Our customers machine and assemble drive shafts in small cells where people stand beside the machines and load by hand.
We want a collaborative six-axis robot arm on a floor stand, with a tool that holds a shaft, to take over that work without a fence.

1. Carry 10 kg at a reach of 1,418 mm, from the crossing of the first two axes to the flange's centre.
2. Allow load moments of 34.8, 26 and 11 N m about axes four, five and six.
3. Turn at 120°/s on axes one and two and 180°/s on the others. Repeat a position within ±0.05 mm.
4. Fold the forearm past the upper arm, to serve machines on both sides.
5. Work among people (ISO 10218-1, ISO/TS 15066): notice contact and stop, even with one fault in the sensing; hold its pose when power fails; show its state all round; have a smooth skin and no cables outside the arm.
6. Withstand coolant and washing, IP67.
7. Weigh at most 45 kg without stand and tool, so that two fitters can lift it.
8. Offer a tool face to ISO 9409-1-50-4-M6 and, beside it, an eight-pin M12 socket, two three-pin M8 sensor sockets and a hand-guiding button.
9. Bolt down with four M8 on a 170 mm circle. The stand holds that face 600 mm above the floor, on our four M12 anchors in a 250 mm square.
10. Run from our existing cabinet (six 200 V amplifiers, 24 V for brakes and tool) through one detachable plug.
11. The tool holds a 1 kg half shaft, 300 mm long, by its 12 mm bar, at least 150 mm clear of the flange, and is loaded by hand. Opposite, a free arm reaches 140 mm out for a customer's gauge of up to 0.5 kg.
12. We need 3,000 a year. This is a premium product; safety and life come before price.
13. We are a machining and assembly firm. One fitter must be able to build and test each joint at a bench.

# The design

**Full stretch sets the loads**

I start with the reach. The upper arm is 710 mm long and the forearm 540, and the flange lies 160 mm beyond axis five and 150 mm to the side: √(1,410² + 150²) = 1,418 mm. Ten kilograms weigh 98 N. The 26 N m allowed about axis five puts the load's centre 26/98 = 0.265 m from it. At full stretch it hangs 1.52 m from axis two, which is 149 N m. The moving links, estimated at 9.0, 5.3, 4.7 and 3.0 kg, add about 155. So J2 must hold about 305 N m and J3 about 114. J4 holds the allowed 34.8 plus about 6 from the offset wrist; J5 holds about 28 and J6 11.

An elbow with both links in one plane is stiffer, but its forearm strikes the upper arm before it is folded. I stand the upper arm to one side, its centre 209 mm from J1's axis. The forearm then swings past with more than 80 mm of air, and its far end clears the shoulder by 710 − 591 − 81 = 38 mm. Both gaps can trap a hand, so the controller must make the arm creep near the fold and back off at a touch, once it can feel one; the force there needs a test. The price is an upper arm that is twisted as well as bent. Three wrist axes through one point would make the controller's sums easier, but need a fork or nested gears. I put the wrist beside the forearm instead, so that each of its axes can have a plain drive of its own.

**Six joints without play**

One arc minute of gear play is 0.41 mm at 1,418 mm, eight times the permitted error. That rules out ordinary planetary gears, and I take strain wave gears with frameless motors. At 80% efficiency the motors give:

- J1 and J2: 3.6 × 120 × 0.8 = 346 N m, with a gear rated at 382.
- J3: 1.7 × 100 × 0.8 = 136 N m, gear 178.
- J4 to J6: 0.55 × 100 × 0.8 = 44 N m, gears 87, 52 and 52.

J1 lifts nothing on a level floor, but swings and stops the same stretched arm, so it shares J2's drive. J2's peak of 570 N m leaves 265 for acceleration. At full speed the motors run at 2,400 rpm on J1 and J2 and at 3,000 on the rest.

One drive size throughout would be simpler to stock. However, the large drive's gear, bearing, motor and brake weigh 5.2 kg against 0.9 for the small one's. Two large ones in the wrist would add over 100 N m at J2, which then needs more than 400 and has 346. I use four sizes. J4 keeps the wrist's motor but gets a larger gear and bearing, because it carries the whole forearm.

Spring brakes on the motor shafts hold 8 × 120 = 960 N m at J1 and J2, 400 at J3 and 110 in the wrist. Each output runs in one crossed roller bearing, whose tilt limit is its static rating times half its pitch circle. J1 and J2 stand 36.5 kN × 48 mm = 1,752 N m, against about 1,100 in a brake stop. J3 stands 700, and J4 468 against the 400 of J3's brake. J5 and J6 stand 157: when J1's brake stops the stretched arm, at about 25 rad/s², the load pulls 10 × 25 × 1.52 = 380 N at 0.265 m, or 100 N m. With the arm drawn in, J1 stops it harder, so the bearings from J3 outward still need a stop test.

**Feeling a touch**

Motor current would be the cheapest contact sensor. But J2's gear loses 432 − 346 = 86 N m, or 61 N at the flange, and that changes with temperature. I therefore measure behind the gear. A 42CrMo4 ring with eight spokes joins each output bearing to the next link. On the large ring a spoke is 3 × 11 mm at its waist, at 46 mm radius. A 960 N m stop puts 2.6 kN on each, 79 MPa of mean shear; the same moment as tilt doubles that on the worst spoke.

Strain gauges feed two channels, each with its own supply and data pair. One magnetic code ring turns with the motor and one with the output, facing opposite sides of one board. The controller stops the arm when the channels disagree or one falls silent. Most axes turn through more than 360°, so a lithium cell keeps the turn counters alive when the arm is unplugged.

**Hollow links, with the wires inside**

The links are curved, closed and hollow. At 3,000 a year a die is tempting, but no solid steel core could be drawn out of these shapes. I cast them in A356 round sand cores, with walls of 4 to 4.5 mm, and mill the joint seats and cover seams. At the upper arm's waist, 960 N m over π × 50² × 4.5 = 35,300 mm³ is 27 MPa. The hand holes near its ends are weaker and need a load test. Their covers are moulded PC-ABS on foam gaskets, squeezed from 1.5 to 1 mm by steel stops.

Motor cases are forged and turned, since a cup cut from solid is mostly chips. Rotor shafts, cable tubes and torque rings are turned. Gears, bearings, motors, brakes, seals and connectors are bought, several of them to drawing. Lip seals at each output and O-rings at the fixed faces keep coolant out. A polycarbonate band under the shoulder, lit from inside, shows the arm's state.

The wires from link to link run through the hollow drives. J3 is the hardest place: 270° over about 170 mm is some 1,600° per metre. The wires lie loose, so that each twists by itself, and are tied on both sides of each joint. The tool's 24 V can be touched at its sockets, so it never shares a coupling housing with the 200 V motor phases. In the base socket, 15 plugged cavities keep the two at least 8.7 mm apart between centres.

**Stand and shaft holder**

The stand is laser-cut S235 plate on a 65 mm square post with an 8 mm wall. When J2's brake stops the upright arm, its 960 N m and a sideways pull of about 800 N at 0.83 m bend the post's foot, across its diagonal, to about 70 MPa. The holder is a plate with two cranked 15 × 8 mm bars. The long one ends in two notched cheeks, and an M4 screw in each clamps the shaft and bars its way out. The shaft's weight, 9.2 N at 253 mm from the plate, bends the bar at 15 MPa.

**Building and opening it**

The fitter builds and tests each drive as one unit, then bolts it into its link. Base and shoulder are joined first, then the upper arm, then elbow and forearm as a group, then wrist and tool end. The harnesses are plugged together behind the covers. The motor, brake and encoder plugs of J4 can't be reached that way: its wiring is tied on the bench, and service there means taking off the forearm. The lamp board is reached only by parting J1 and cutting the light band's silicone bond.

**Check against the brief**

1. Reach: met, 1,418 mm. Payload: met on continuous torque, 305 of 346 N m at J2.
2. Wrist moments: met at J5 and J6, 28 and 11 of 44 N m. Not shown at J4: its 41 of 44 N m rests on an assumed efficiency and an estimated wrist. Both must be measured and the motor heat-tested; if it falls short, J4 needs a stronger one.
3. Speeds: met on the motors' ratings, except that J4 under full load awaits the same proof. Lifting 305 N m at full speed, J2's motor gives 3.2 N m × 251 rad/s = 800 W of its 900. Repeatability: to be tested.
4. Folding: met, with J4 turned so that the wrist points away from the upper arm.
5. Holding without power: met, 960 N m against 305 at J2 and 110 against 41 at J4. Smooth skin and inside cables: met, but the shaft holder's square edges must be rounded. State light: drawn all round in one colour, but dark without the module named under 10. Contact stopping and both standards: missed. The arm feels no touch without that module either, and with it full speed would still fail: on the way down J2's brake has 960 − 305 = 655 N m to spare, which gives 25 × 655 / 960 = 17 rad/s², and the flange runs on 2.09² / (2 × 17) × 1.418 = 0.18 m after a touch. A floor scanner must slow the arm before anyone comes within reach, to a speed still to be worked out; that costs cycle time. The force of a touch then has to be tested. Safety with one sensing fault: not shown. Each gauge foil serves both channels, so a fault analysis must settle whether each needs its own.
6. IP67: to be tested, with the base plug in and the tool's sockets plugged or capped. Coolant: missed if it holds mineral oil, which swells the covers' EPDM gaskets; they must become nitrile foam. The light band and covers need a soak test.
7. Mass: met by estimate, about 40 of 45 kg; the first arm must be weighed.
8. Tool face, sockets and button: met. Six of the M12 socket's eight contacts are wired; must the other two carry anything?
9. Bolt circle, stand height and anchors: met, at 170, 600 and 250 mm.
10. One plug: met, with a separate earth lead beside it. Existing cabinet: missed. It also has to feed the state light, supply two 8 V feeds and read two data pairs for the sensors. As listed it does none of this and needs an added module; is there room for one?
11. Shaft: met. Its axis is 211 mm from the flange and its thickest part 186 clear. Free arm: met, it reaches 159 mm, and a 0.5 kg gauge at its tip bends it at 6 MPa.
12. Price: not costed. The processes suit 3,000 a year. Life: open, until that of gears, bearings and seals is worked out from your load cycle, which we need.
13. Bench-built joints: met, as each drive can be run, and its torque sensor calibrated, before they are fitted to the arm.

Some weak spots remain. No axis has a hard stop, so monitored software limits alone protect the wires. Over-twisted, these could tear and put 200 V on a casting, so each axis needs an end stop. It must trail along for part of the way, since a fixed one would block a travel of 360° or more; its room and strength have to be worked out. The thin data pairs need a twist-life test at J3. Brake stops load the gears above their working peaks (960 against 570 N m at J1 and J2, 400 against 330 at J3, 110 against 107 at J5 and J6), so I must agree a permitted number with the gear maker. A broken gear drops the arm past its brake, so the controller must count these stops and bar the arm before that number is reached. The slim post tilts about 0.9 mrad at full stretch, some 1.3 mm at the flange; a stiff machine bed will serve precise work better.

The model that follows has no end stops, floor scanner or cabinet module yet. All three hold up its release, and so do the gaskets' foam, the shaft holder's edges, J4's torque proof, the fault analysis of the sensing, the arm's slowed speed and the gear maker's number.

design.py (build123d, millimetres) builds the pieces and their assembly, and ends with product, the parts list, where each made piece names the folder of its shop programs. Its other words: bodies: what moves as one, the first standing still; joins: how the copies of a body hold; joints: a tree, each at 0 in the pose drawn; couples: gears, screws, belts and cables; order: each copy with the way it comes from, and how far; show: about six seconds of the product at work; stands: false if it is held, hung or bolted down; mounted: what a wall, door or bench holds; yearly: how many are made in a year; spec: the ratings, loads, sizes and flows of such a product; drives: what moves each axis; tools: tool points with their payload; unit: two parts of one bought reducer or screw; harnesses: wires and cables with their ends, holds and runs, cut to length. Part 1 of 4:

FILE: design.py
import math
from collections import defaultdict
from functools import cache
from types import SimpleNamespace as Sizes

from build123d import *


# ---------------------------------------------------------------- axes
STAND_H = 600
SHOULDER_H, UPPER_L, FORE_L, WRIST_OFFSET, FLANGE_L = 245, 710, 540, 150, 160
POSE = {"J1": 38.5, "J2": 33.5, "J3": -33, "J4": 77.5, "J5": -44, "J6": 7}  # from upper arm upright, forearm and tool level
GAP = 1  # between two links at a joint

# Each link lies in its own XY plane: J2, J3 and J5 run along X, and J1, J4 and J6 along Y.
BASE = Pos(0, 0, STAND_H)
SHOULDER = BASE * Pos(0, 0, SHOULDER_H) * Rot(0, 0, 180 + POSE["J1"]) * Rot(90, 0, 0)
UPPER = SHOULDER * Rot(POSE["J2"], 0, 0)
ELBOW = UPPER * Pos(0, UPPER_L, 0) * Rot(POSE["J3"] - 90, 0, 0)
FORE = ELBOW * Rot(0, POSE["J4"], 0)
WRIST = FORE * Pos(WRIST_OFFSET, FORE_L, 0) * Rot(POSE["J5"], 0, 0)
FLANGE = WRIST * Pos(0, FLANGE_L, 0) * Rot(-90, 0, 0) * Rot(0, 0, POSE["J6"])
FLIP = Rot(180, 0, 0)

# ---------------------------------------------------------------- screws and fits
# Cap screws are class 12.9, zinc-flake coated where they show. Screws and pillars have a locking patch; the earth screws, which must conduct, a captive lock washer.
# The joints' screws are tightened to 2 N m (M3), 4.5 (M4), 9 (M5), 15 (M6), 37 (M8) and 74 (M10); on aluminium, the base's four M8 to 25 and the tool housing's M4 to 3.
# The tool's four M6 are tightened to 10 N m, and the four tie screws of each drive to half the torque of their size.
PITCH = {2: 0.4, 2.5: 0.45, 3: 0.5, 4: 0.7, 5: 0.8, 6: 1, 8: 1.25, 10: 1.5}
CLEAR = {2: 2.2, 2.5: 2.7, 3: 3.4, 4: 4.5, 5: 5.5, 6: 6.6, 8: 9, 10: 11}
HEAD_D = {2: 3.8, 2.5: 4.5, 3: 5.5, 4: 7, 5: 8.5, 6: 10, 8: 13, 10: 16}  # ISO 4762
KEY_AF = {2: 1.5, 2.5: 2, 3: 2.5, 4: 3, 5: 4, 6: 5, 8: 6, 10: 8}
SINK = 2.24  # head of an ISO 10642 screw, in diameters
PILOT_PLAY, BOND_PLAY, PRESS, BEARING_PRESS, LEAD_IN = 0.04, 0.06, 0.02, 0.012, 0.5
MILLED_PLAY = 0.15  # of a pilot in a bore that is too wide for the boring head
CENTRE_PLAY = 0.01  # H5/h4, of the pilots that centre a gear set's three parts on each other
MOUTH_PLAY, DOWEL_PLAY = 0.2, 0.02  # of a drive in the mouth of its link, and of a dowel's free end
HUB_DOWEL_PLAY = 0.06  # of the two dowels that enter an output bearing together with a pilot
CLOCK_PIN, CLOCK_OUT, CLOCK_HOLE, CLOCK_AT = (3, 6), 2, 3.1, 11.25  # lets a drive or the flange go on one way only
BEARING_PLAY, MOULDED_PLAY = 0.02, 0.3  # of a bearing in aluminium, and of a moulded ring on its milled seat
GLAND_W, GLAND_H = 1.4, 0.75  # of an O-ring, in cords
TERMINAL_T, WASHER_T = 1, 1.6
LOCK_WASHER = {3: (6.2, 0.8), 4: (7.6, 0.9)}  # DIN 127 B
RIM_WASHER_D, RIM_WASHER_T = {4: 9, 5: 12, 6: 14}, 2  # hardened and captive; they keep the pressure on the castings under 150 MPa
DRAFT = math.tan(math.radians(1.5))
UP = (Align.CENTER, Align.CENTER, Align.MIN)

# ---------------------------------------------------------------- drives
# A drive's z runs from the output face of its torque ring back to the encoders; the harness leaves it toward x.
BEARING_W, SPRING_T, WINDING_H, SPIGOT_H, SEAL_W = 7, 1, 4, 1.5, 4
TUBE_SEAL_W, TUBE_SEAL_H, SEAL_LEAD = 3, 3, 2.8  # each grease seal's lip goes on over a ground cone of this length, 2 to 3 on diameter: 20 to 28 degrees
BOARD_T, BOARD_PILLAR, BRACKET_PILLAR, PILLAR_AF, PILLAR_STUD, PILLAR_THREAD, PILLAR_M = 1.6, 6, 25, 5, 6, 5.4, 2.5
CODE_RING_T, CODE_GAP = 4, 1.4  # a code ring runs 0.5 off its 0.9 high sensor
SHIM_T, SHIM_W = 1, 1  # under each code ring; gauged for each drive and picked from 0.1 to 2 in steps of 0.1, it sets that gap within 0.1
TUBE_WALL, TUBE_STEP, TUBE_FLAT = 1.2, 0.5, 0.5
SET_M, SET_SCREW, OUTPUT_SET_AT = 2, 4, 180
SLIT_W, TORQUE_SLIT_AT = 3, 0  # through it a board comes off the harness, wire by wire
MOTOR_SOCKET, MOTOR_SOCKET_AT = (16, 5.6), 180  # Micro-Fit 1x4: U, V, W, earth
BRAKE_SOCKET, BRAKE_SOCKET_AT = (7.4, 6), 78  # JST PH 2
BUS_SOCKETS_AT, CELL_SOCKET_AT, BRAKE_SCREWS_AT = (257, 301), 123, (0, 120, 240)  # the bus comes in by one socket and goes on by the other
BUS = ("+8V_1", "GND", "A1", "B1", "A2", "B2", "GND", "+8V_2", "VBAT", "SCREEN")
TOOL_BUS = (*BUS[:6], "SCREEN", "+8V_2")  # a plug of eight passes the J6 cable tube
TORQUE_BOARD_D, TORQUE_BOARD_BORE, TORQUE_BOARD_PCD, SPACER_D, SPACER_H = 44, 23, 34, 4, 6
TORQUE_BOARD_SCREWS_AT, GAUGES_AT, TORQUE_SOCKETS_AT = (22.5, 202.5), (90, 270), (326, 146)
GAUGE_R, GAUGE_W, GAUGE_T, GAUGE_TAIL_W, GAUGE_SOCKET_R, GAUGE_SOCKET_Z, SPOKES = 22.5, 2.2, 0.2, 3.5, 20.6, 1, 8
HUB_SPIGOT, HUB_DOWEL_OUT, DOWEL_LAG, SPOKE_RELIEF = 6.5, 5, 2, 1  # each pilot enters before its dowels
BRACKET_T, BRACKET_ARM, BRACKET_ARM_W, BRACKET_FINGER, BRACKET_W = 1.5, 10, 7.4, 11, 5


def bracket_feet(pcd, at=0):
    """The angles of a cable bracket's two pillars on a circle."""
    return [at + side * math.degrees(math.asin(2 * BRACKET_ARM / pcd)) for side in (-1, 1)]


# Shaft and encoders come in two sizes. A code ring has 32 pole pairs on its master track and 31 on the track inside it.
POLE_PAIRS = 32
ARM_END = Sizes(name="Arm", tube_d=22, collar_d=25, shaft_bore=23, shaft_d=30, journal_d=35, seal_d=42, bearing="thin section bearing 30 x 42 x 7, radial, 2.9 kN",
                bearing_d=42, bearing_land=33.8, flange_d=50, flange_t=5, cam_pcd=42, cam_n=6, cam_m=4, cam_web=3, cam_screw=8, tail_d=29, flat=13.5,
                board_d=76, pillar_pcd=68, brake_t=18, brake_screw=25, notch_r=26, socket_r=32, code_d=44, pole=2, tracks=4, pillars_at=(*bracket_feet(68), 140, 220))
WRIST_END = Sizes(name="Wrist", tube_d=13, collar_d=15, shaft_bore=14, shaft_d=20, journal_d=24, seal_d=32, bearing="BEARING 6804",
                  bearing_d=32, bearing_land=23.8, flange_d=34, flange_t=4, cam_pcd=28, cam_n=4, cam_m=3, cam_web=2.5, cam_screw=6, tail_d=19, flat=8.7,
                  board_d=54, pillar_pcd=47, brake_t=13, brake_screw=20, notch_r=16.5, socket_r=22, code_d=33, pole=1.5, tracks=3.6, pillars_at=(*bracket_feet(47), 140, 220))


def drive_sizes(**given):
    """A drive's sizes, with the levels of its stack added up."""
    s = Sizes(**{"motor": given["name"], **given})
    s.web_bore = s.rim_bore + SPOKE_RELIEF  # the driven link bears on the torque ring's rim only
    s.washers_d = s.rim_pcd + RIM_WASHER_D[s.rim_m] + 1
    s.link_play = MILLED_PLAY if s.rim_d > 100 else PILOT_PLAY
    s.z_hub = s.ring_t + HUB_SPIGOT + 0.5
    s.z_boss = s.ring_t + s.bearing_w
    s.z_lug = s.z_boss - s.lug_t
    s.z_plate = s.z_boss + s.cup_l
    s.z_spline = s.z_plate - s.spline_w
    s.z_cam = s.z_plate - SPIGOT_H - 1
    s.z_shaft = s.z_cam - s.end.flange_t
    s.z_case = s.z_plate + s.plate_t
    s.z_mount = s.z_case + s.flange_t
    s.z_seal = s.z_plate - SPIGOT_H + SEAL_W
    s.z_front = s.z_plate + SEAL_W
    s.z_stack = s.z_front + BEARING_W + 1
    s.z_floor = s.z_stack + s.stack + WINDING_H + 1
    s.z_rear = s.z_floor - 0.5
    s.z_back = s.z_rear + BEARING_W + SPRING_T + 1.5
    s.z_brake = s.z_back + s.end.brake_t
    s.z_board = s.z_brake + BOARD_PILLAR
    s.z_sockets = s.z_board + BOARD_T
    s.z_end = s.z_board + 7
    s.z_tie = s.z_sockets + BRACKET_PILLAR
    return s


LARGE = drive_sizes(name="Large", end=ARM_END, frame=40, ratio=120, gear_nm=382, peak=570, speed=120, od=135, pcd=120, bolt=6, bolt_l=85, tie_l=70, teeth_d=102, gear_bore=106,
                    oring=(108, 1.5), ring_t=11, bearing_w=24, lug_t=14, body_d=108, race_d=96, race_z=27, static_kn=36.5, hub_pcd=68, hub_m=8, hub_screw=20, hub_d=84, rim_bore=100, spoke_w=3,
                    rim_d=126, rim_pcd=112, rim_n=12, rim_m=6, rim_screw=22, pilot=6, dowel=(6, 12), hub_dowels_at=(157.5, 202.5), web_t=10, seat_t=14, seal_d=143, seal_w=5, mouth_z=54.5, mouth_cord=2.5,
                    boss_d=64, boss_bore=32, boss_t=5, boss_pcd=50, clamp_t=3, boss_m=10, boss_screw=20, cup_l=44, spline_w=22, cam_w=16, plate_t=5, flange_t=8,
                    motor_d=100, stack=25, gap_d=74, motor_nm=3.6, watts=900, amps=4.5, case_d=106, tower_r=43, brake=Sizes(d=94, pcd=86, notch_r=39.5, nm=8, grams=720),
                    grams=Sizes(outer=850, inner=1060, spline=850, flex=150, cam=480, stator=620, rotor=380))
MEDIUM = drive_sizes(name="Medium", end=ARM_END, frame=32, ratio=100, gear_nm=178, peak=330, speed=180, od=110, pcd=100, bolt=5, bolt_l=65, tie_l=55, teeth_d=81, gear_bore=86,
                     oring=(88, 1.5), ring_t=9, bearing_w=22, lug_t=8, body_d=90, race_d=70, race_z=20, static_kn=20, hub_pcd=56, hub_m=6, hub_screw=16, hub_d=68, rim_bore=81, spoke_w=2.5,
                     rim_d=104, rim_pcd=92, rim_n=12, rim_m=5, rim_screw=18, pilot=6, dowel=(6, 12), hub_dowels_at=(157.5, 202.5), web_t=8, seat_t=11, seal_d=118, seal_w=5, mouth_z=69, mouth_cord=1,
                     boss_d=52, boss_bore=26, boss_t=4, boss_pcd=40, clamp_t=3, boss_m=8, boss_screw=16, cup_l=36, spline_w=18, cam_w=12, plate_t=5, flange_t=7,
                     motor_d=70, stack=25, gap_d=50, motor_nm=1.7, watts=530, amps=2.6, case_d=77, tower_r=29.5, brake=Sizes(d=76, pcd=68, notch_r=26, nm=4, grams=430),
                     grams=Sizes(outer=540, inner=490, spline=445, flex=85, cam=250, stator=340, rotor=210))
SMALL = drive_sizes(name="Small", end=WRIST_END, frame=20, ratio=100, gear_nm=52, peak=107, speed=180, od=70, pcd=62, bolt=3, bolt_l=50, tie_l=40, teeth_d=51, gear_bore=54,
                    oring=(55, 1), ring_t=7, bearing_w=16, lug_t=7, body_d=55, race_d=42, race_z=15, static_kn=7.5, hub_pcd=32, hub_m=4, hub_screw=12, hub_d=40, rim_bore=48, spoke_w=2.5,
                    rim_d=64, rim_pcd=56, rim_n=8, rim_m=4, rim_screw=14, pilot=5, dowel=(4, 10), hub_dowels_at=(157.5, 292.5), web_t=7, seat_t=9, seal_d=76, seal_w=4, mouth_z=25.3, mouth_cord=1,
                    boss_d=32, boss_bore=16, boss_t=3, boss_pcd=24, clamp_t=2, boss_m=5, boss_screw=12, cup_l=24, spline_w=12, cam_w=8, plate_t=4, flange_t=6,
                    motor_d=50, stack=18, gap_d=36, motor_nm=0.55, watts=170, amps=1, case_d=55, tower_r=20, brake=Sizes(d=54, pcd=47, notch_r=16.5, nm=1.1, grams=150),
                    grams=Sizes(outer=165, inner=125, spline=130, flex=30, cam=70, stator=125, rotor=85))
# J4 bears the whole forearm: it has the wrist's motor and brake, and the next size of gear set and output bearing.
FOREARM = drive_sizes(**vars(SMALL) | dict(
    name="Forearm", frame=25, gear_nm=87, od=90, pcd=82, bolt=4, bolt_l=55, tie_l=45, teeth_d=64, gear_bore=68,
    oring=(70, 1), ring_t=8, lug_t=8, body_d=74, race_d=62, race_z=18, static_kn=15.1, hub_pcd=54, hub_d=62, rim_bore=70, rim_d=86, rim_pcd=78, hub_dowels_at=(157.5, 202.5), seal_d=96,
    boss_d=40, boss_bore=20, boss_pcd=30, boss_m=6, cup_l=28, spline_w=14, cam_w=10, mouth_z=27, grams=Sizes(outer=260, inner=310, spline=285, flex=50, cam=130)))
BOLT_RING = [22.5 * k for k in range(16)]
TIES_AT = BOLT_RING[2::4]
BOLTS_AT = [a for a in BOLT_RING if a not in TIES_AT]
HUB_SCREWS_AT, BOSS_SCREWS_AT = BOLT_RING[::2], BOLT_RING[1::2]

# ---------------------------------------------------------------- joints
# seat: where the drive lies in the link that carries it; out: the same in the link that it turns; depth: how far it reaches into that one;
# lap: how far the carrying link's skin reaches over the other link's mouth.
J1_OUT, J2_OUT, J3_OUT, J4_OUT, J5_OUT, J6_OUT = 34, 170, 140, 96, 107, 119
X, Y, Z = Vector(1, 0, 0), Vector(0, 1, 0), Vector(0, 0, 1)
J1 = Sizes(name="J1", size=LARGE, travel=190, depth=51, lap=0, seat=Plane(Y * (J1_OUT - SHOULDER_H), X, Y), out=Plane(Z * J1_OUT, Y, Z))
J2 = Sizes(name="J2", size=LARGE, travel=180, depth=52, lap=0, seat=Plane(X * J2_OUT, -Y, -X), out=Plane(X * J2_OUT, Y, -X))
J3 = Sizes(name="J3", size=MEDIUM, travel=270, depth=62, lap=0, seat=Plane(X * J3_OUT, Y, -X), out=Plane((J3_OUT, UPPER_L, 0), -Y, -X))
J4 = Sizes(name="J4", size=FOREARM, travel=190, depth=22, lap=0, seat=Plane(Y * J4_OUT, X, Y), out=Plane(Y * J4_OUT, X, Y))
J5 = Sizes(name="J5", size=SMALL, travel=180, depth=22, lap=8, seat=Plane((J5_OUT, FORE_L, 0), -Y, -X), out=Plane(X * (J5_OUT - WRIST_OFFSET), -Y - Z, -X))
J6 = Sizes(name="J6", size=SMALL, travel=225, depth=22, lap=0, seat=Plane(Y * J6_OUT, -X, -Y), out=Plane(Z * (J6_OUT - FLANGE_L), X, -Z))
J5_TURN = 90  # of the drive in its seat, which brings the cable bracket toward the hand hole
SEAT_PILOT, COLLAR_W, SPOT_FACE, STOCK, LAP_D = 3, 8, 2, 2.5, 82

# ---------------------------------------------------------------- skins
# A row is an elliptic section: x, y on the inside of the bend, x, y on its outside, and its half width along z. The skin rounds off the rows' corners.
SHOULDER_ROWS = ((80, -127, -80, -127, 80), (80, -117, -80, -96, 80), (80, -108, -80, -52, 80), (80, -100, -80, -8, 80), (81, -94, -79, 32, 80), (84, -89, -78, 60, 80),
                 (88, -85, -54, 71, 80), (93, -81, -14, 81, 80), (100, -80, 34, 80, 80), (108, -80, 80, 80, 80), (117, -80, 117, 80, 80))
UPPER_ROWS = ((118, 80, 118, -80, 80), (124, 80, 150, -81, 80), (130, 80, 192, -83, 81), (135, 80, 240, -86, 82), (140, 83, 277, -47, 82), (143, 89, 283, 6, 81),
              (144, 100, 277, 52, 79), (147, 120, 272, 98, 73), (151, 158, 267, 150, 66), (155, 220, 262, 220, 58), (158, 300, 260, 300, 53), (158, 380, 262, 380, 52),
              (157, 455, 266, 460, 54), (155, 520, 270, 530, 57), (153, 570, 275, 590, 61), (150, 602, 281, 640, 65), (148, 622, 287, 686, 68), (145, 633, 290, 730, 69),
              (140, 641, 264, 768, 69), (132, 645, 226, 781, 69), (120, 645, 178, 778, 67), (102, 645, 124, 775, 65), (78, 645, 78, 775, 65))
ELBOW_ROWS = ((77, 65, 77, -65, 65), (72, 65, 50, -65, 65), (67, 65, 14, -65, 65), (62, 65, -27, -65, 65), (58, 66, -65, -28, 65), (56, 70, -64, 16, 63),
              (55, 76, -56, 52, 57), (55, 82, -55, 82, 55))
FORE_ROWS = ((53, 119, -53, 119, 53), (50, 160, -50, 160, 50), (46, 220, -46, 220, 46), (43, 290, -43, 290, 43), (43, 360, -41, 360, 42), (45, 420, -40, 420, 43),
             (47, 460, -42, 474, 47), (49, 482, -44, 518, 51), (52, 492, -46, 558, 52), (58, 495, -22, 589, 52), (65, 495, 16, 591, 51), (76, 495, 54, 586, 46), (92, 495, 92, 585, 45))
WRIST_ROWS = ((-65, 45, -65, -45, 45), (-59, 45, -44, -45, 45), (-53, 45, -16, -46, 46), (-48, 46, 16, -47, 47), (-45, 49, 43, -28, 47), (-43, 55, 49, 6, 46),
              (-42, 65, 45, 40, 44), (-42, 80, 42, 70, 42), (-42, 96, 42, 96, 42))

# A cover is what a slanted seam, given by its two ends on the outline, cuts off the skin. Its screws stand along and across that seam, in pairs.
# Its bosses bear on steel rings in the gasket's holes, which set the squeeze. earth: the lugs of the link's earth screws, one for each wire
COVER_WALL, GASKET_T, GASKET_GAP, LIP_W, LIP_T, LUG_D, COVER_BOSS_D, COVER_WELL_D, COVER_FLOOR = 2.5, 1.5, 1, 7, 8, 12, 9.6, 6, 2.5
COVER_M, COVER_SCREW, COVER_THREAD, COVER_STOP_D, EARTH_SCREW = 3, 8, 5.5, 5, 6
CELL_LUG, CELL_D, CELL_L, CLIP_T, CLIP_W, CLIP_REACH = Vector(-35, 58), 14.5, 50.5, 1.2, 9.5, 14  # the turn counters' AA cell behind the shoulder's cover
SHOULDER_COVER = Sizes(name="Shoulder", rows=SHOULDER_ROWS, seam=((-80, -74), (69, 80)), screws=((-70, 50), (0, 72), (70, 50)), earth=[Vector(-18, -62), Vector(18, -62), Vector(-35, -58), Vector(35, -58)])
LOWER_COVER = Sizes(name="Lower arm", rows=UPPER_ROWS, seam=((275, 70), (199, -83)), screws=((-75, 0), (-9, 66), (52, 55), (79, 0)), earth=[])
TOP_COVER = Sizes(name="Upper arm", rows=UPPER_ROWS, seam=((186, 778), (278, 616)), screws=((-60, 49), (42, 49), (85, 0)), earth=[Vector(-17, -54), Vector(-17, 54)])
ELBOW_COVER = Sizes(name="Elbow", rows=ELBOW_ROWS, seam=((52, -65), (-58, 44)), screws=((-44, 41), (50, 42)), earth=[Vector(20, 48), Vector(0, -49), Vector(0, 49)])
HEAD_COVER = Sizes(name="Forearm", rows=FORE_ROWS, seam=((-43, 504), (50, 587)), screws=((-34, 34), (38, 31)), earth=[Vector(0, 38), Vector(0, -38), Vector(-18, 37), Vector(-18, -37)])
WRIST_COVER = Sizes(name="Wrist", rows=WRIST_ROWS, seam=((43, 66), (-42, -45)), screws=((-49, 23), (21, 39)), earth=[Vector(-14, 35), Vector(-14, -35)])

# webs: between which y a joint's wall stands in the hollow of the link. stays: bars cast across the hollow, with a horn to which the harness is tied
STAY_D, HORN_D, HORN_L = 8, 6, 18
LOWER_STAY, MIDDLE_STAY, TOP_STAY = Pos(211, 125), Pos(211, 510), Pos(199, 630) * Rot(0, 0, 35)
HEAD_STAY = Pos(-22, 452)  # the forearm's only tie is closed and cut through the hand hole, 40 from its lip
SHOULDER_LINK = Sizes(rows=SHOULDER_ROWS, wall=4.5, covers=[SHOULDER_COVER], seats=[J1, J2], outs=[], webs={}, stays=[])
UPPER_LINK = Sizes(rows=UPPER_ROWS, wall=4.5, covers=[LOWER_COVER, TOP_COVER], seats=[], outs=[J2, J3], webs={"J2": (-100, 72), "J3": (630, 800)}, stays=[LOWER_STAY, MIDDLE_STAY, TOP_STAY])
ELBOW_LINK = Sizes(rows=ELBOW_ROWS, wall=4, covers=[ELBOW_COVER], seats=[J3], outs=[J4], webs={}, stays=[])
FORE_LINK = Sizes(rows=FORE_ROWS, wall=4.5, covers=[HEAD_COVER], seats=[J4, J5], outs=[], webs={"J5": (490, 600)}, stays=[HEAD_STAY])
WRIST_LINK = Sizes(rows=WRIST_ROWS, wall=4, covers=[WRIST_COVER], seats=[J6], outs=[J5], webs={"J5": (-60, 60)}, stays=[])
SNOUT_D, SNOUT_FROM, SNOUT_TO, SNOUT_BORE = 103, 82, J4_OUT + J4.depth, 90  # under the forearm ring
FORE_RING_D = (110, 107)

# ---------------------------------------------------------------- base and stand
FOOT_D, FOOT_H, NECK_D, FLARE_H, FLARE_R, BASE_H = 190, 21, 152, 64, 60, J1_OUT + J1.depth
BAND_H, BAND_TOP_D = 35, 160
BAND_WALL, BAND_SPIGOT_D, BAND_LAP, BAND_COLLAR, BAND_BOND = 2, 154, 3, 6, 0.6
BASE_DOWEL, BASE_DOWEL_PCD, BASE_DOWELS_AT, BASE_DOWEL_SLOT = (8, 16), 174, (0, 180), 1  # the first dowel locates the base; the second, in a slot, only clocks it
BASE_PCD, BASE_M, BASE_POCKET_D, BASE_POCKET_PCD, BASE_POCKET_Z, BASE_BOLTS_AT = 170, 8, 30, 183.5, 20.4, (45, 135, 225, 315)
PAD_W, PAD_Y, PAD_H, SOCKET_Z = 90, 100, 76, 38
SOCKET_HOLE, SOCKET_FLANGE, SOCKET_SCREWS = 34, 39.7, 31.75  # MIL-DTL-26482 shell 22, a box-mount socket put in from outside
SOCKET_REAR_D, SOCKET_BARREL_D, SOCKET_BORE, PLUG_NUT_D = 33.3, 34.9, 30.8, 42  # the same shell and its bayonet plug
EARTH_AT, PAD_THREAD = (30, 18), 6.2
SOCKET_ORING, LID_ORING, FLANGE_ORING = (SOCKET_HOLE, 1.5), (134, 1.5), (65, 1)
CELLAR_D, LID_D, LID_T, LID_PCD, LID_M, LID_SCREWS_AT = 128, 156, 2, 146, 3, (54, 126, 198, 270, 342)
DUCT_W, DUCT_Y, DUCT_Z = 74, (48, 90), (9, 68)
LIGHT_BOARD_D, LIGHT_BOARD_BORE, LIGHT_PCD, LIGHT_SCREWS_AT, LIGHT_LEAD_AT, LIGHT_LEAD_R = 153, 136.5, 143, (45, 135, 225, 315), 169, 72.5
TOP_PLATE, TOP_PLATE_T, TOP_PLATE_CORNER, HEAD_PLATE, HEAD_PLATE_T, HEAD_PLATE_R, POST, POST_R = 200, 9, 15, 140, 8, 10, 65, 10
POST_WALL, POST_VENT = 8, 20
FLOOR_PLATE, FLOOR_PLATE_T, ANCHOR_PITCH, ANCHOR_HOLE = 300, 15, 250, 14
POST_L = STAND_H - TOP_PLATE_T - HEAD_PLATE_T - FLOOR_PLATE_T

# ---------------------------------------------------------------- tool end and tool; z = 0 is the flange's face
TOOL_END_D, TOOL_END_L, WRIST_RING_D, WRIST_RING_W, WRIST_RING_SEAT, TOOL_ROOM_D = 80, 45, 84, 18, 79, 65
FLANGE_T, FLANGE_SPIGOT, FLANGE_GLAND_D, FLANGE_SCREW_PCD, FLANGE_M = 10, 2.5, 67.6, 72, 3
ISO_PILOT, ISO_PILOT_H, ISO_RECESS, ISO_RECESS_H, ISO_PCD, ISO_M, ISO_PIN, ISO_THREAD = 63, 5, 31.5, 6, 50, 6, 6, 10  # ISO 9409-1-50-4-M6
ISO_SCREWS_AT = (45, 135, 225, 315)
TOOL_BOARD_D, TOOL_BOARD_BORE, TOOL_BRACKET_AT, TOOL_BRACKET_PILLAR, FLANGE_PIN_AT = 64, 41, 112.5, 8, Vector(37, 0)
TOOL_BOARD_SCREWS_AT = (*bracket_feet(SMALL.rim_pcd, TOOL_BRACKET_AT), 225, 315)
TOOL_SPIGOT_H, TOOL_SPIGOT_STUB, TOOL_SCREW = 5.5, 12, 16
FITTING_Z, FITTING_SEAT = -20, 38.5
M12_PORT, BUTTON_PORT = Sizes(at=315, thread=14, pitch=1, seat_d=18), Sizes(at=270, thread=8, pitch=0.75, seat_d=11)
M8_PORTS = [Sizes(at=at, thread=8, pitch=0.5, seat_d=11) for at in (0, 180)]
PORTS = [M12_PORT, BUTTON_PORT, *M8_PORTS]
PLATE_L, PLATE_W, PLATE_T = 106, 48, 6
BAR_W, BAR_T, BAR_AT, BAR_KNEE, BAR_ANGLE, SHORT_BAR, LONG_BAR, TENON = 15, 8, 42, 45, 42, 154, 204, 5
CRADLE_W, CRADLE_SPAN, CRADLE_T, CHEEK_L, CHEEK_T, NOTCH_AT, WORK_D = 26, 34, 4, 32, 8, 15, 12
NOTCH_PLAY, NOTCH_SLANT = 0.4, 20  # the way out of a notch leans toward its screw, whose tip bars it
CRADLE = FLANGE * Pos(BAR_AT, 0, BAR_KNEE) * Rot(0, BAR_ANGLE, 0) * Pos(0, 0, LONG_BAR)


# ================================================================ helpers
def polar(pcd, angles, z=0):
    return [Vector(pcd / 2, 0, z).rotate(Axis.Z, a) for a in angles]


def spaced(count, start=0):
    return [start + 360 * k / count for k in range(count)]


def rim_screws_at(s):
    return spaced(s.rim_n, 180 / s.rim_n)


def chamfered(profile):
    """The corners (diameter, z) of a turned outline; a third number chamfers that corner."""
    points = []
    for before, corner, after in zip(profile[-1:] + profile[:-1], profile, profile[1:] + profile[:1]):
        if len(corner) == 2:
            points.append(corner)
            continue
        for d, z, *_ in (before, after):
            share = corner[2] / math.hypot((d - corner[0]) / 2, z - corner[1])
            points.append((corner[0] + (d - corner[0]) * share, corner[1] + (z - corner[1]) * share))
    return points


def half_section(profile):
    with BuildSketch(Plane.XZ) as outline:
        with BuildLine():
            Polyline([(d / 2, z) for d, z in chamfered(profile)], close=True)
        make_face()
    return outline.sketch


def ring_profile(bore, d, z0, z1, edge=0.3):
    return [(bore, z0, edge), (d, z0, edge), (d, z1, edge), (bore, z1, edge)]


def gland(oring):
    """Inner and outer diameter and depth of an O-ring's groove in a face."""
    bore, cord = oring
    return bore + cord - GLAND_W * cord, bore + cord + GLAND_W * cord, GLAND_H * cord


def oring_groove(oring, z, way):
    inner, outer, depth = gland(oring)
    return half_section([(inner, z), (outer, z), (outer, z + way * depth), (inner, z + way * depth)])


def mouth_gland(s):
    """Floor diameter and the two sides of the groove round a drive, whose O-ring shuts the mouth of its link."""
    half = GLAND_W * s.mouth_cord / 2
    return s.od + MOUTH_PLAY - 2 * GLAND_H * s.mouth_cord, s.mouth_z - half, s.mouth_z + half


def mouth_groove(s):
    floor, z0, z1 = mouth_gland(s)
    return half_section([(floor, z0), (s.od + 1, z0), (s.od + 1, z1), (floor, z1)])


def mouth_oring(s):
    return math.floor(2 * mouth_gland(s)[0]) / 2, s.mouth_cord


def pin(d, z0, z1, at=(0, 0), plane=Plane.XY):
    at = Vector(at)
    return plane * Solid.make_cylinder(d / 2, z1 - z0, Plane((at.X, at.Y, z0)))


def pins(d, z0, z1, places, plane=Plane.XY):
    return [pin(d, z0, z1, at, plane) for at in places]


def slab(plane, z0, z1, width=400):
    return plane * Solid.make_box(width, width, z1 - z0, Plane((-width / 2, -width / 2, z0)))


def largest(shape):
    return max(shape.solids(), key=lambda solid: solid.volume)


# ================================================================ skins, covers and gaskets
def stations(rows, steps=4):
    """Close rows on the parabolas that round off the corners of the given ones."""
    mix = lambda p, q, t: [a + (b - a) * t for a, b in zip(p, q)]
    out, last = [], len(rows) - 2
    for k in range(1, last + 1):
        a = rows[0] if k == 1 else mix(rows[k - 1], rows[k], 0.5)
        b = rows[-1] if k == last else mix(rows[k], rows[k + 1], 0.5)
        n = steps + 2 * (k in (1, last))
        out += [mix(mix(a, rows[k], i / n), mix(rows[k], b, i / n), i / n) for i in range(n)]
    return out + [rows[-1]]


@cache
def skin(rows, wall=0):
    """The smooth body through a link's rows, or the room inside a wall of that thickness."""
    rows, net = stations(rows), []
    for k, row in enumerate(rows):
        before, after = rows[max(k - 1, 0)], rows[min(k + 1, len(rows) - 1)]
        inner, outer = Vector(row[:2]), Vector(row[2:4])
        across = (outer - inner).normalized()
        lean = [abs((Vector(after[i:i + 2]) - Vector(before[i:i + 2])).normalized().cross(across).Z) for i in (0, 2)]
        inner, outer = inner + across * wall / lean[0], outer - across * wall / lean[1]
        net.append([(inner + outer) / 2 + (inner - outer) / 2 * math.cos(t) + Z * (row[4] - wall) * math.sin(t) for t in (i * math.pi / 16 for i in range(17))])
    half = Face.make_surface_from_array_of_points(net, tol=0.01, min_deg=3, max_deg=3)
    ends = [Face(Wire([edge, edge.mirror(Plane.XY)])) for edge in half.edges() if (edge @ 0.5).Z > 1]
    return Solid(Shell([half, half.mirror(Plane.XY), *ends]))


def seam_plane(cover):
    start, end = map(Vector, cover.seam)
    return Plane((start + end) / 2, end - start, Z.cross(end - start))


def cover_screws(cover):
    return [Vector(u, side * v) for u, v in cover.screws for side in ((1, -1) if v else (1,))]


def dome(cover, wall=0, level=GASKET_GAP):
    """What the seam cuts off the skin, standing on the seam's plane."""
    plane = seam_plane(cover)
    return plane.to_local_coords(largest(skin(cover.rows, wall) & slab(plane, level, 120, 260)))


def seam_outline(cover, inset, level=0):
    rim = dome(cover, 0, level).faces().filter_by(GeomType.PLANE)[0].outer_wire()
    places = [(rim @ (k / 36), Z.cross(rim % (k / 36))) for k in range(36)]
    return [Vector(p.X, p.Y) - side * math.copysign(inset, side.dot(p)) for p, side in places]


def opening(cover, lugs):
    """The hand hole under a cover, with a lug for each screw."""
    edge = seam_outline(cover, LIP_W)
    with BuildSketch() as hole:
        with BuildLine():
            Spline(edge, periodic=True)
        make_face()
        for at in lugs:
            SlotCenterPoint(at * 1.25, at, LUG_D, mode=Mode.SUBTRACT)
    return hole.sketch


def cover_bosses(cover):
    """A drafted boss round each screw, run into the wall."""
    inside = dome(cover, COVER_WALL / 2, 0)
    with BuildPart() as bosses:
        with BuildSketch(Plane.XY.offset(GASKET_GAP)):
            for at in cover_screws(cover):
                SlotCenterPoint(at * 1.2, at, COVER_BOSS_D)
        extrude(amount=90, taper=-0.6)
        add(inside, mode=Mode.INTERSECT)
    return bosses.solids()


def cover_wells(cover):
    floor = GASKET_GAP + COVER_FLOOR
    with BuildPart() as well:
        revolve(half_section([(0, -1), (CLEAR[COVER_M], -1), (CLEAR[COVER_M], floor), (COVER_WELL_D, floor), (COVER_WELL_D + 2, 95), (0, 95)]))
    return [Pos(at) * well.solid() for at in cover_screws(cover)]


def make_cover(cover):
    with BuildPart() as shell:
        add(dome(cover))
        add(dome(cover, COVER_WALL, 0).cut(*cover_bosses(cover)), mode=Mode.SUBTRACT)
        add(cover_wells(cover), mode=Mode.SUBTRACT)
    return shell.part


def make_gasket(cover):
    edge, hole = seam_outline(cover, 0.1, GASKET_GAP), opening(cover, cover_screws(cover))
    with BuildPart() as gasket:
        with BuildSketch():
            with BuildLine():
                Spline(edge, periodic=True)
            make_face()
            add(hole, mode=Mode.SUBTRACT)
            with Locations(cover_screws(cover)):
                Circle(COVER_STOP_D / 2, mode=Mode.SUBTRACT)
        extrude(amount=GASKET_T)
    return gasket.part


# ================================================================ links
def mouth(j):
    """Where the carrying link ends, on the drive's z."""
    return BASE_H + GAP + BAND_H - BAND_LAP - J1_OUT if j is J1 else j.depth + GAP - j.lap


def seat_profile(j):
    """The bores that take a drive: mouth, pilot, bolting face and the way for the motor."""
    s, z = j.size, mouth(j)
    pilot, bore = s.z_mount - SEAT_PILOT, s.od + MOUTH_PLAY
    skirt = LAP_D + 1 if j.lap else s.od + 2
    entry = [(skirt, z - 5), (skirt, z + j.lap), *([(s.od, z, LEAD_IN)] if j is J1 else [(bore, z + j.lap, LEAD_IN), (bore, pilot + 0.5), (s.od, pilot + 0.5)])]
    return [(0, z - 5), *entry, (s.od, s.z_mount), (s.case_d + 1, s.z_mount), (s.case_d + 1, s.z_mount + s.seat_t + 1), (0, s.z_mount + s.seat_t + 1)]


def out_profile(j):
    """The bores of the driven link: seal seat, pilot for the torque ring, bolting face, the way for board and harness, and the face under the screws' washers."""
    s, heads = j.size, j.size.washers_d
    return [(0, j.depth + 1), (s.seal_d + 1, j.depth + 1), (s.seal_d + 1, j.depth), (s.seal_d, j.depth - LEAD_IN), (s.seal_d, j.depth - s.seal_w - LEAD_IN),
            (s.od + 2, j.depth - s.seal_w - LEAD_IN), (s.od + 2, s.pilot), (s.rim_d, s.pilot, LEAD_IN), (s.rim_d, 0), (s.web_bore, 0),
            (s.web_bore, -s.web_t), (heads, -s.web_t), (heads, -s.web_t - 4), (0, -s.web_t - 4)]


def clock_hole(j):
    return polar(j.size.pcd, [CLOCK_AT + J5_TURN * (j is J5)], j.size.z_mount)[0]


def rim_dowel_hole(j):
    s, d = j.size, j.size.dowel[0] + DOWEL_PLAY
    return j.out * Pos(s.rim_pcd / 2, 0) * make_turned([(0, 0), (d + 1, 0), (d, -0.3), (d, -s.web_t - SPOT_FACE), (0, -s.web_t - SPOT_FACE)]).solid()


def lugs_under(cover):
    """Those that carry no screw of the cover."""
    return cover.earth + [CELL_LUG] * (cover is SHOULDER_COVER)


def link_outside(link, stock=0):
    body = skin(link.rows)
    return body.fuse(pin(SNOUT_D + 2 * stock, SNOUT_FROM - J4_OUT - 1, J4.depth, plane=J4.out)) if link is ELBOW_LINK else body


def stay():
    with BuildPart() as bar:
        Cylinder(STAY_D / 2, 200)
        revolve(Rot(-90, 0, 0) * half_section([(0, 0), (HORN_D, 0), (HORN_D, HORN_L - 1), (STAY_D, HORN_L), (STAY_D, HORN_L + 3, 1), (0, HORN_L + 3)]), Axis.Y)
    return bar.solid()


def link_hollow(link):
    """The cored room of a link: inside its wall, less the lips under the covers and the collar and web of each joint."""
    walls, ways = [place * stay() for place in link.stays], []

    def web(j, plane, z0, z1):
        y0, y1 = link.webs.get(j.name, (-200, 900))
        return slab(plane, z0, z1) & Solid.make_box(800, y1 - y0, 300, Plane((-400, y0, -150)))

    for j in link.seats:
        s, z, collar = j.size, mouth(j), COLLAR_W + j.lap / 2
        walls += [slab(j.seat, z - 1, z + collar), web(j, j.seat, s.z_mount - SEAT_PILOT, s.z_mount + s.seat_t)]
        ways.append(pin(s.case_d + 1 - 2 * STOCK, z - 5, s.z_mount + s.seat_t + 1, plane=j.seat))
        if j is not J1:
            ways.append(pin(s.od - 2 * STOCK, z - 5, z + collar + 1, plane=j.seat))
    for j in link.outs:
        s, collar = j.size, COLLAR_W + j.lap / 2
        walls += [slab(j.out, j.depth - collar, j.depth + 1), web(j, j.out, -s.web_t - SPOT_FACE, s.pilot + SPOT_FACE)]
        ways += [pin(s.web_bore - 2 * STOCK, -s.web_t - SPOT_FACE - 1, j.depth + 5, plane=j.out), pin(s.od + 2 - 2 * STOCK, j.depth - collar - 1, j.depth + 5, plane=j.out)]
    holes = [seam_plane(cover).offset(-LIP_T - 1) * opening(cover, cover_screws(cover) + lugs_under(cover)) for cover in link.covers]
    with BuildPart() as room:
        add(skin(link.rows, link.wall))
        if link is ELBOW_LINK:
            add(slab(J4.out, SNOUT_FROM - J4_OUT - 6, 0), mode=Mode.SUBTRACT)
            add(pin(SNOUT_BORE, SNOUT_FROM - J4_OUT - 7, 0, plane=J4.out))
            add(pin(FOREARM.od + 2 - 2 * STOCK, 0, J4.depth, plane=J4.out))
        for hole, cover in zip(holes, link.covers):
            add(slab(seam_plane(cover), -LIP_T, 120, 300), mode=Mode.SUBTRACT)
            extrude(hole, amount=LIP_T + 6, dir=seam_plane(cover).z_dir)
        for wall in walls:
            add(wall, mode=Mode.SUBTRACT)
        for way in ways:
            add(way)
    return largest(room.part)


def make_link(link):
    with BuildPart() as casting:
        add(link_outside(link))
        for cover in link.covers:
            add(slab(seam_plane(cover), 0, 120, 260), mode=Mode.SUBTRACT)
        add(link_hollow(link), mode=Mode.SUBTRACT)
        holes = [hole for cover in link.covers for hole in pins(COVER_M, -COVER_THREAD, 1, cover_screws(cover) + lugs_under(cover), seam_plane(cover))]
        for j in link.seats:
            s = j.size
            revolve(j.seat * half_section(seat_profile(j)), Axis(j.seat.origin, j.seat.z_dir), mode=Mode.SUBTRACT)
            holes += pins(s.bolt, s.z_mount, s.z_mount + s.seat_t + 2 * PITCH[s.bolt], polar(s.pcd, BOLTS_AT), j.seat) + [pin(CLOCK_HOLE, s.z_mount, s.z_mount + CLOCK_OUT + 1, clock_hole(j), j.seat)]
        for j in link.outs:
            s, screws = j.size, polar(j.size.rim_pcd, rim_screws_at(j.size))
            revolve(j.out * half_section(out_profile(j)), Axis(j.out.origin, j.out.z_dir), mode=Mode.SUBTRACT)
            holes += pins(CLEAR[s.rim_m], -s.web_t, 0, screws, j.out) + [rim_dowel_hole(j)]
            if j.lap:  # the spigot under the other link's skin
                step = [(LAP_D, j.depth - j.lap), (LAP_D + 20, j.depth - j.lap), (LAP_D + 20, j.depth + 1), (LAP_D, j.depth + 1)]
                revolve(j.out * half_section(step), Axis(j.out.origin, j.out.z_dir), mode=Mode.SUBTRACT)
        if link is SHOULDER_LINK:  # spigot of the band; screws and lead of the light board
            step = [(BAND_SPIGOT_D, mouth(J1) - 1), (FOOT_D, mouth(J1) - 1), (FOOT_D, mouth(J1) + BAND_LAP), (BAND_SPIGOT_D, mouth(J1) + BAND_LAP)]
            revolve(J1.seat * half_section(step), Axis(J1.seat.origin, J1.seat.z_dir), mode=Mode.SUBTRACT)
            holes += pins(2, mouth(J1), mouth(J1) + 7, polar(LIGHT_PCD, LIGHT_SCREWS_AT), J1.seat)
            holes += pins(5, mouth(J1), LARGE.z_mount + LARGE.seat_t + 1, polar(2 * LIGHT_LEAD_R, [LIGHT_LEAD_AT]), J1.seat)
        add(holes, mode=Mode.SUBTRACT)
    return casting.part


def make_turned(profile):
    with BuildPart() as piece:
        revolve(half_section(profile))
    return piece.part


def forearm_ring_profile():
    length, bore = SNOUT_TO - SNOUT_FROM, SNOUT_D + MOULDED_PLAY
    return [(bore + 0.8, 0), (FORE_RING_D[0], 0), (FORE_RING_D[1], length), (bore, length)]


def make_forearm_ring():
    return make_turned(forearm_ring_profile())


def wrist_ring_profile():
    bore = WRIST_RING_SEAT + MOULDED_PLAY
    return [(bore + 0.4, 0), (WRIST_RING_D, 0), (WRIST_RING_D - 1.5, WRIST_RING_W), (bore, WRIST_RING_W)]


def make_wrist_ring():
    return make_turned(wrist_ring_profile())


# ================================================================ base and stand
def make_light_band(stock=0):
    """It turns with the shoulder and shuts the lamp in. Its collar is bored like a link's mouth: it squeezes the O-ring round the J1 drive by a quarter
    and centres the band, whose rim floats on the shoulder in a bond of silicone."""
    rim, collar = BAND_SPIGOT_D / 2 + BAND_BOND, (LARGE.od + MOUTH_PLAY) / 2
    with BuildPart() as band:
        with BuildSketch(Plane.XZ):
            with BuildLine():
                outside = SagittaArc((NECK_D / 2, 0), (BAND_TOP_D / 2, BAND_H), -0.7)
                inside = SagittaArc((NECK_D / 2 - BAND_WALL + 0.3, BAND_WALL), (rim, BAND_H - BAND_LAP), -0.6)
                Polyline(outside @ 0, (collar - 1.2 * stock, 0), (collar - stock, BAND_COLLAR - 1.6 - 2 * stock), (collar + 0.8, BAND_COLLAR), (collar + BAND_WALL - 0.2, BAND_COLLAR),
                         (collar + BAND_WALL, BAND_WALL), inside @ 0)
                Polyline(outside @ 1, (rim + 0.1, BAND_H), inside @ 1)
            make_face()
        revolve()
    return band.part


SOCKET_FACE = Plane((0, PAD_Y, SOCKET_Z), -X, Y)
SOCKET_HOLES = [Vector(x, y) * SOCKET_SCREWS / 2 for x in (-1, 1) for y in (-1, 1)]
EARTH_HOLE = Vector(-EARTH_AT[0], EARTH_AT[1] - SOCKET_Z)


def base_outside(stock=0):
    top = J1_OUT + J1.depth + stock
    neck = lambda z: (NECK_D / 2 + (BASE_H - z) * DRAFT, z)
    with BuildPart() as body:
        with BuildSketch(Plane.XZ):
            with BuildLine():
                rim = Polyline(neck(FLARE_H), neck(top), (0, top), (0, -stock), (FOOT_D / 2 + stock * DRAFT, -stock),
                               (FOOT_D / 2 - FOOT_H * DRAFT, FOOT_H), (FOOT_D / 2 - 3, FOOT_H + 3))
                RadiusArc(rim @ 1, rim @ 0, FLARE_R)
            make_face()
        revolve()
        with BuildSketch(Plane.XY.offset(-stock)):  # pad of the socket
            with Locations((0, (PAD_Y + 3) / 2)):
                RectangleRounded(PAD_W + 2 * stock * DRAFT, PAD_Y + 3 + 2 * stock * DRAFT, 6)
        extrude(amount=PAD_H + stock, taper=1.5)
    return body.part

def base_hollow():
    floor, top = J1_OUT - LARGE.web_t - SPOT_FACE, J1_OUT + LARGE.pilot + SPOT_FACE
    bore, hole = LARGE.od + 2 - 2 * STOCK, LARGE.web_bore - 2 * STOCK
    with BuildPart() as room:
        revolve(half_section([(0, -5), (CELLAR_D, -5), (CELLAR_D, floor), (hole, floor), (hole, top), (bore, top), (bore, BASE_H + 10), (0, BASE_H + 10)]))
        with BuildSketch(Plane.XZ.offset(-DUCT_Y[1])):  # way of the harness from the socket down under the floor
            with Locations((0, sum(DUCT_Z) / 2)):
                RectangleRounded(DUCT_W, DUCT_Z[1] - DUCT_Z[0], 6)
        duct = extrude(amount=DUCT_Y[1] - DUCT_Y[0], mode=Mode.PRIVATE)
        add(duct.cut(pin(LARGE.od + 1, floor, top)))
    return room.part


def make_base():
    s, screws = LARGE, polar(LARGE.rim_pcd, rim_screws_at(LARGE))
    with BuildPart() as base:
        add(base_outside())
        add(base_hollow(), mode=Mode.SUBTRACT)
        revolve(J1.out * half_section(out_profile(J1)), mode=Mode.SUBTRACT)
        with BuildSketch():
            with Locations(polar(BASE_DOWEL_PCD, BASE_DOWELS_AT[:1])):
                Circle((BASE_DOWEL[0] + DOWEL_PLAY) / 2)
            with Locations(polar(BASE_DOWEL_PCD, BASE_DOWELS_AT[1:])):
                SlotCenterToCenter(BASE_DOWEL_SLOT, BASE_DOWEL[0] + PILOT_PLAY)
        extrude(amount=BASE_DOWEL[1] - TOP_PLATE_T + 1, mode=Mode.SUBTRACT)
        add(pins(CLEAR[s.rim_m], -s.web_t, 0, screws, J1.out) + [rim_dowel_hole(J1)], mode=Mode.SUBTRACT)
        with Locations(polar(BASE_PCD, BASE_BOLTS_AT)):
            Hole(CLEAR[BASE_M] / 2)
        with Locations(polar(BASE_POCKET_PCD, BASE_BOLTS_AT, BASE_POCKET_Z)):  # bolt pockets
            Cylinder(BASE_POCKET_D / 2, BASE_H, align=UP, mode=Mode.SUBTRACT)
        Cylinder(LID_D / 2 + 0.5, LID_T + 0.5, align=UP, mode=Mode.SUBTRACT)
        with Locations(polar(LID_PCD, LID_SCREWS_AT)):
            Cylinder(LID_M / 2, 8, align=UP, mode=Mode.SUBTRACT)
        revolve(oring_groove(LID_ORING, LID_T + 0.5, 1), mode=Mode.SUBTRACT)
        add(slab(SOCKET_FACE, 0, 10), mode=Mode.SUBTRACT)
        add([pin(SOCKET_HOLE, -11, 0, plane=SOCKET_FACE), *pins(3, -PAD_THREAD, 0, SOCKET_HOLES, SOCKET_FACE), pin(4, -PAD_THREAD, 0, EARTH_HOLE, SOCKET_FACE)], mode=Mode.SUBTRACT)
        _, across, depth = gland(SOCKET_ORING)
        add(pin(across, -depth, 0, plane=SOCKET_FACE), mode=Mode.SUBTRACT)
    return base.part


def make_base_lid():
    with BuildPart() as lid:
        Cylinder(LID_D / 2, LID_T, align=UP)
        with Locations(polar(LID_PCD, LID_SCREWS_AT, LID_T)):
            CounterSinkHole(CLEAR[LID_M] / 2, SINK * LID_M / 2, counter_sink_angle=90)
    return lid.part


def make_stand_plate():
    """Its top is faced after welding. The base's four threads run on through the head plate: 17 long, they bear 50 kN each."""
    with BuildPart() as plate:
        with BuildSketch() as outline:
            Rectangle(TOP_PLATE, TOP_PLATE)
            chamfer(outline.vertices(), TOP_PLATE_CORNER)
            fillet(outline.vertices(), 6)
        extrude(amount=TOP_PLATE_T)
        with Locations(polar(BASE_PCD, BASE_BOLTS_AT)):
            Hole(BASE_M / 2)
        with Locations(polar(BASE_DOWEL_PCD, BASE_DOWELS_AT)):
            Hole((BASE_DOWEL[0] - PRESS) / 2)
    return plate.part


def make_head_plate():
    with BuildPart() as plate:
        with BuildSketch():
            RectangleRounded(HEAD_PLATE, HEAD_PLATE, HEAD_PLATE_R)
        extrude(amount=HEAD_PLATE_T)
        with Locations(polar(BASE_PCD, BASE_BOLTS_AT)):
            Hole(BASE_M / 2)
    return plate.part


def make_stand_post():
    with BuildPart() as post:
        with BuildSketch():
            RectangleRounded(POST, POST, POST_R)
            RectangleRounded(POST - 2 * POST_WALL, POST - 2 * POST_WALL, POST_R - POST_WALL, mode=Mode.SUBTRACT)
        extrude(amount=POST_L)
    return post.part


def make_floor_plate():
    with BuildPart() as plate:
        with BuildSketch():
            RectangleRounded(FLOOR_PLATE, FLOOR_PLATE, 20)
            with GridLocations(ANCHOR_PITCH, ANCHOR_PITCH, 2, 2):
                Circle(ANCHOR_HOLE / 2, mode=Mode.SUBTRACT)
            Circle(POST_VENT / 2, mode=Mode.SUBTRACT)
        extrude(amount=FLOOR_PLATE_T)
    return plate.part


# ================================================================ made pieces of the drives
def torque_ring_profile(s):
    bore, spigot, d = s.end.tube_d + 1, s.boss_bore - PILOT_PLAY, s.rim_d - s.link_play
    return [(bore, 0, 0.3), (d, 0, LEAD_IN), (d, s.ring_t, LEAD_IN), (spigot, s.ring_t), (spigot, s.ring_t + HUB_SPIGOT, 0.3), (bore, s.ring_t + HUB_SPIGOT)]


def window_arc(s):
    """Middle radius, width and angle of the slots between the spokes."""
    radius, width = (s.hub_d + s.rim_bore) / 4, (s.rim_bore - s.hub_d) / 2
    return radius, width, 360 / SPOKES - math.degrees((width + s.spoke_w) / radius)


def make_torque_ring(s):
    radius, width, angle = window_arc(s)
    with BuildPart() as ring:
        revolve(half_section(torque_ring_profile(s)))
        with BuildSketch():
            for at in spaced(SPOKES):
                SlotArc(Edge.make_circle(radius, start_angle=at - angle / 2, end_angle=at + angle / 2), width)
        extrude(amount=s.ring_t, mode=Mode.SUBTRACT)
        with Locations(polar(s.hub_pcd, HUB_SCREWS_AT)):
            Hole(CLEAR[s.hub_m] / 2)
        with Locations(polar(s.rim_pcd, rim_screws_at(s))):
            Hole(s.rim_m / 2)
        with Locations((s.rim_pcd / 2, 0), *polar(s.hub_pcd, s.hub_dowels_at)):
            Hole((s.dowel[0] - PRESS) / 2)
        with Locations(polar(TORQUE_BOARD_PCD, TORQUE_BOARD_SCREWS_AT)):
            Hole(1)
        if s is not SMALL:
            with Locations(polar(s.hub_pcd, bracket_feet(s.hub_pcd))):
                Hole(PILLAR_M / 2)
    return ring.part


def gear_case_profile(s):
    return ring_profile(s.gear_bore, s.od, s.z_boss, s.z_spline)


def make_gear_case(s):
    with BuildPart() as case:
        revolve(half_section(gear_case_profile(s)))
        if s.mouth_z < s.z_spline:
            revolve(mouth_groove(s), mode=Mode.SUBTRACT)
        with Locations(polar(s.pcd, BOLT_RING, s.z_spline)):
            Hole(CLEAR[s.bolt] / 2)
    return case.part


def clamp_ring_profile(s):
    """It bears on the flexspline's boss, and its rim stands clear of the diaphragm. Its long hub grips the cable tube, which swells the pilot by a quarter of the press."""
    bore, spigot, rim, z = s.end.tube_d - TUBE_STEP, s.boss_bore - CENTRE_PLAY - PRESS / 4, s.boss_pcd + CLEAR[s.boss_m] + 1.5 * s.boss_m, s.z_boss + s.boss_t
    hub, pilot = s.boss_bore - LEAD_IN, s.z_boss - 4
    return [(bore, s.z_hub, 0.3), (hub, s.z_hub, 0.3), (hub, pilot), (spigot, pilot + LEAD_IN), (spigot, z), (s.boss_d - 1, z), (s.boss_d + 1, z + 0.7), (rim, z + 0.7),
            (rim, z + s.clamp_t, 0.3), (bore, z + s.clamp_t, 0.3)]


def make_clamp_ring(s):
    with BuildPart() as ring:
        revolve(half_section(clamp_ring_profile(s)))
        with Locations(polar(s.boss_pcd, BOSS_SCREWS_AT, s.z_boss)):
            Hole(CLEAR[s.boss_m] / 2)
    return ring.part


def cable_tube_outside(s):
    """Ground in one holding: the press seat, the collar on which the seal runs, its lead-in, and the code ring's seat."""
    e, z, lead, shoulder = s.end, s.z_boss + s.boss_t + s.clamp_t, s.z_shaft + TUBE_SEAL_W, s.z_sockets + CODE_GAP - SHIM_T
    seat, ring = e.tube_d - TUBE_STEP + PRESS, e.tube_d - TUBE_STEP - BEARING_PLAY
    return [(seat - 0.1, 0), (seat - 0.1, s.z_hub - 1), (seat, s.z_hub), (seat, z), (e.collar_d, z), (e.collar_d, lead), (e.tube_d, lead + SEAL_LEAD),
            (e.tube_d, shoulder), (ring, shoulder), (ring, s.z_end - LEAD_IN), (ring - 0.3, s.z_end)]


def cable_tube_profile(s):
    """The clamp ring alone carries the tube, which runs within 0.05 of the axis and 0.5 clear of the rotor shaft."""
    bore = s.end.tube_d - 2 * TUBE_WALL
    return [(bore, 0, 0.4), *cable_tube_outside(s), (bore, s.z_end, 0.3)]


def make_cable_tube(s):
    with BuildPart() as tube:
        revolve(half_section(cable_tube_profile(s)))
        with Locations((s.end.tube_d / 2 - TUBE_FLAT, 0, s.z_sockets + CODE_GAP - SHIM_T)):  # flat that clocks the code ring
            Box(5, s.end.tube_d, 10, align=(Align.MIN, Align.CENTER, Align.MIN), mode=Mode.SUBTRACT)
    return tube.part


def front_plate_profile(s):
    e = s.end
    front, rear, boss, seat, top = s.gear_bore - CENTRE_PLAY, s.motor_d, e.bearing_d + 5, e.bearing_d + BEARING_PLAY, s.z_front + BEARING_W
    return [(e.seal_d, s.z_plate - SPIGOT_H, LEAD_IN), (front, s.z_plate - SPIGOT_H, 0.3), (front, s.z_plate), (s.od - 0.2, s.z_plate, 0.3), (s.od - 0.2, s.z_case, 0.3),
            (rear, s.z_case), (rear, s.z_case + 2, LEAD_IN), (boss, s.z_case + 2), (boss, top, 0.3), (seat, top, LEAD_IN), (seat, s.z_front),
            (e.bearing_d - 3, s.z_front), (e.bearing_d - 3, s.z_seal), (e.seal_d, s.z_seal)]


def make_front_plate(s):
    with BuildPart() as plate:
        revolve(half_section(front_plate_profile(s)))
        if s.mouth_z > s.z_plate:
            revolve(mouth_groove(s), mode=Mode.SUBTRACT)
        with Locations(polar(s.pcd, BOLT_RING, s.z_case)):
            Hole(CLEAR[s.bolt] / 2)
    return plate.part


def motor_case_profile(s):
    e, bore, shoulder, seat = s.end, s.motor_d + BOND_PLAY, s.z_stack + s.stack, s.z_rear + BEARING_W + SPRING_T
    return [(bore, s.z_case, LEAD_IN), (s.od - s.link_play, s.z_case, 0.3), (s.od - s.link_play, s.z_mount, LEAD_IN), (s.case_d, s.z_mount), (s.case_d, s.z_back, LEAD_IN),
            (e.bearing_d - 5, s.z_back), (e.bearing_d - 5, seat), (e.bearing_d + BEARING_PLAY, seat), (e.bearing_d + BEARING_PLAY, s.z_floor, 0.3),
            (s.motor_d - 2, s.z_floor), (s.motor_d - 2, shoulder), (bore, shoulder)]


def make_motor_case(s):
    with BuildPart() as case:
        revolve(half_section(motor_case_profile(s)))
        with Locations(polar(s.pcd, BOLTS_AT, s.z_mount)):
            Hole(CLEAR[s.bolt] / 2, s.flange_t)
        with Locations(polar(s.pcd, TIES_AT, s.z_mount)):
            Hole(s.bolt / 2, s.flange_t)
        with Locations(polar(s.pcd, [CLOCK_AT], s.z_mount)):
            Hole((CLOCK_PIN[0] - PRESS) / 2, s.flange_t)
        with Locations(polar(s.brake.pcd, BRAKE_SCREWS_AT, s.z_back)):  # threads of the brake, with the drill's overrun
            Hole(PILLAR_M / 2, 8.9)
            Hole((PILLAR_M - PITCH[PILLAR_M]) / 2, 9.6)
        with BuildSketch(Plane.XY.offset(s.z_floor)):  # way for the motor's socket
            with Locations((-s.tower_r, 0)):
                SlotOverall(MOTOR_SOCKET[0] + 0.4, MOTOR_SOCKET[1] + 0.4, rotation=90)
        extrude(amount=s.z_back - s.z_floor, mode=Mode.SUBTRACT)
    return case.part


def rotor_shaft_profile(s):
    """From the face that takes the wave generator; J1 to J3 share one shaft."""
    e, seat = s.end, s.end.shaft_d + BEARING_PRESS
    journal, tail, length = s.z_front - s.z_shaft, s.z_back - s.z_shaft, s.z_board - CODE_GAP - s.z_shaft
    pilot, ring, shoulder = e.flange_d - CENTRE_PLAY, e.tail_d - 1 - BEARING_PLAY, length - CODE_RING_T - SHIM_T
    pocket, relief = e.collar_d + 2 * TUBE_SEAL_H, TUBE_SEAL_W + SEAL_LEAD + 1
    return [(pocket, 0, 0.3), (pilot, 0, LEAD_IN), (pilot, e.flange_t, 0.3), (e.journal_d, e.flange_t), (e.journal_d, journal - SEAL_LEAD), (e.shaft_d + 2, journal),
            (seat, journal), (seat, tail, 0.3), (e.tail_d - PILOT_PLAY, tail), (e.tail_d - PILOT_PLAY, shoulder), (ring, shoulder), (ring, length, 0.3),
            (e.shaft_bore, length, 0.3), (e.shaft_bore, relief, 0.3), (e.collar_d + 1, relief), (e.collar_d + 1, TUBE_SEAL_W), (pocket, TUBE_SEAL_W)]
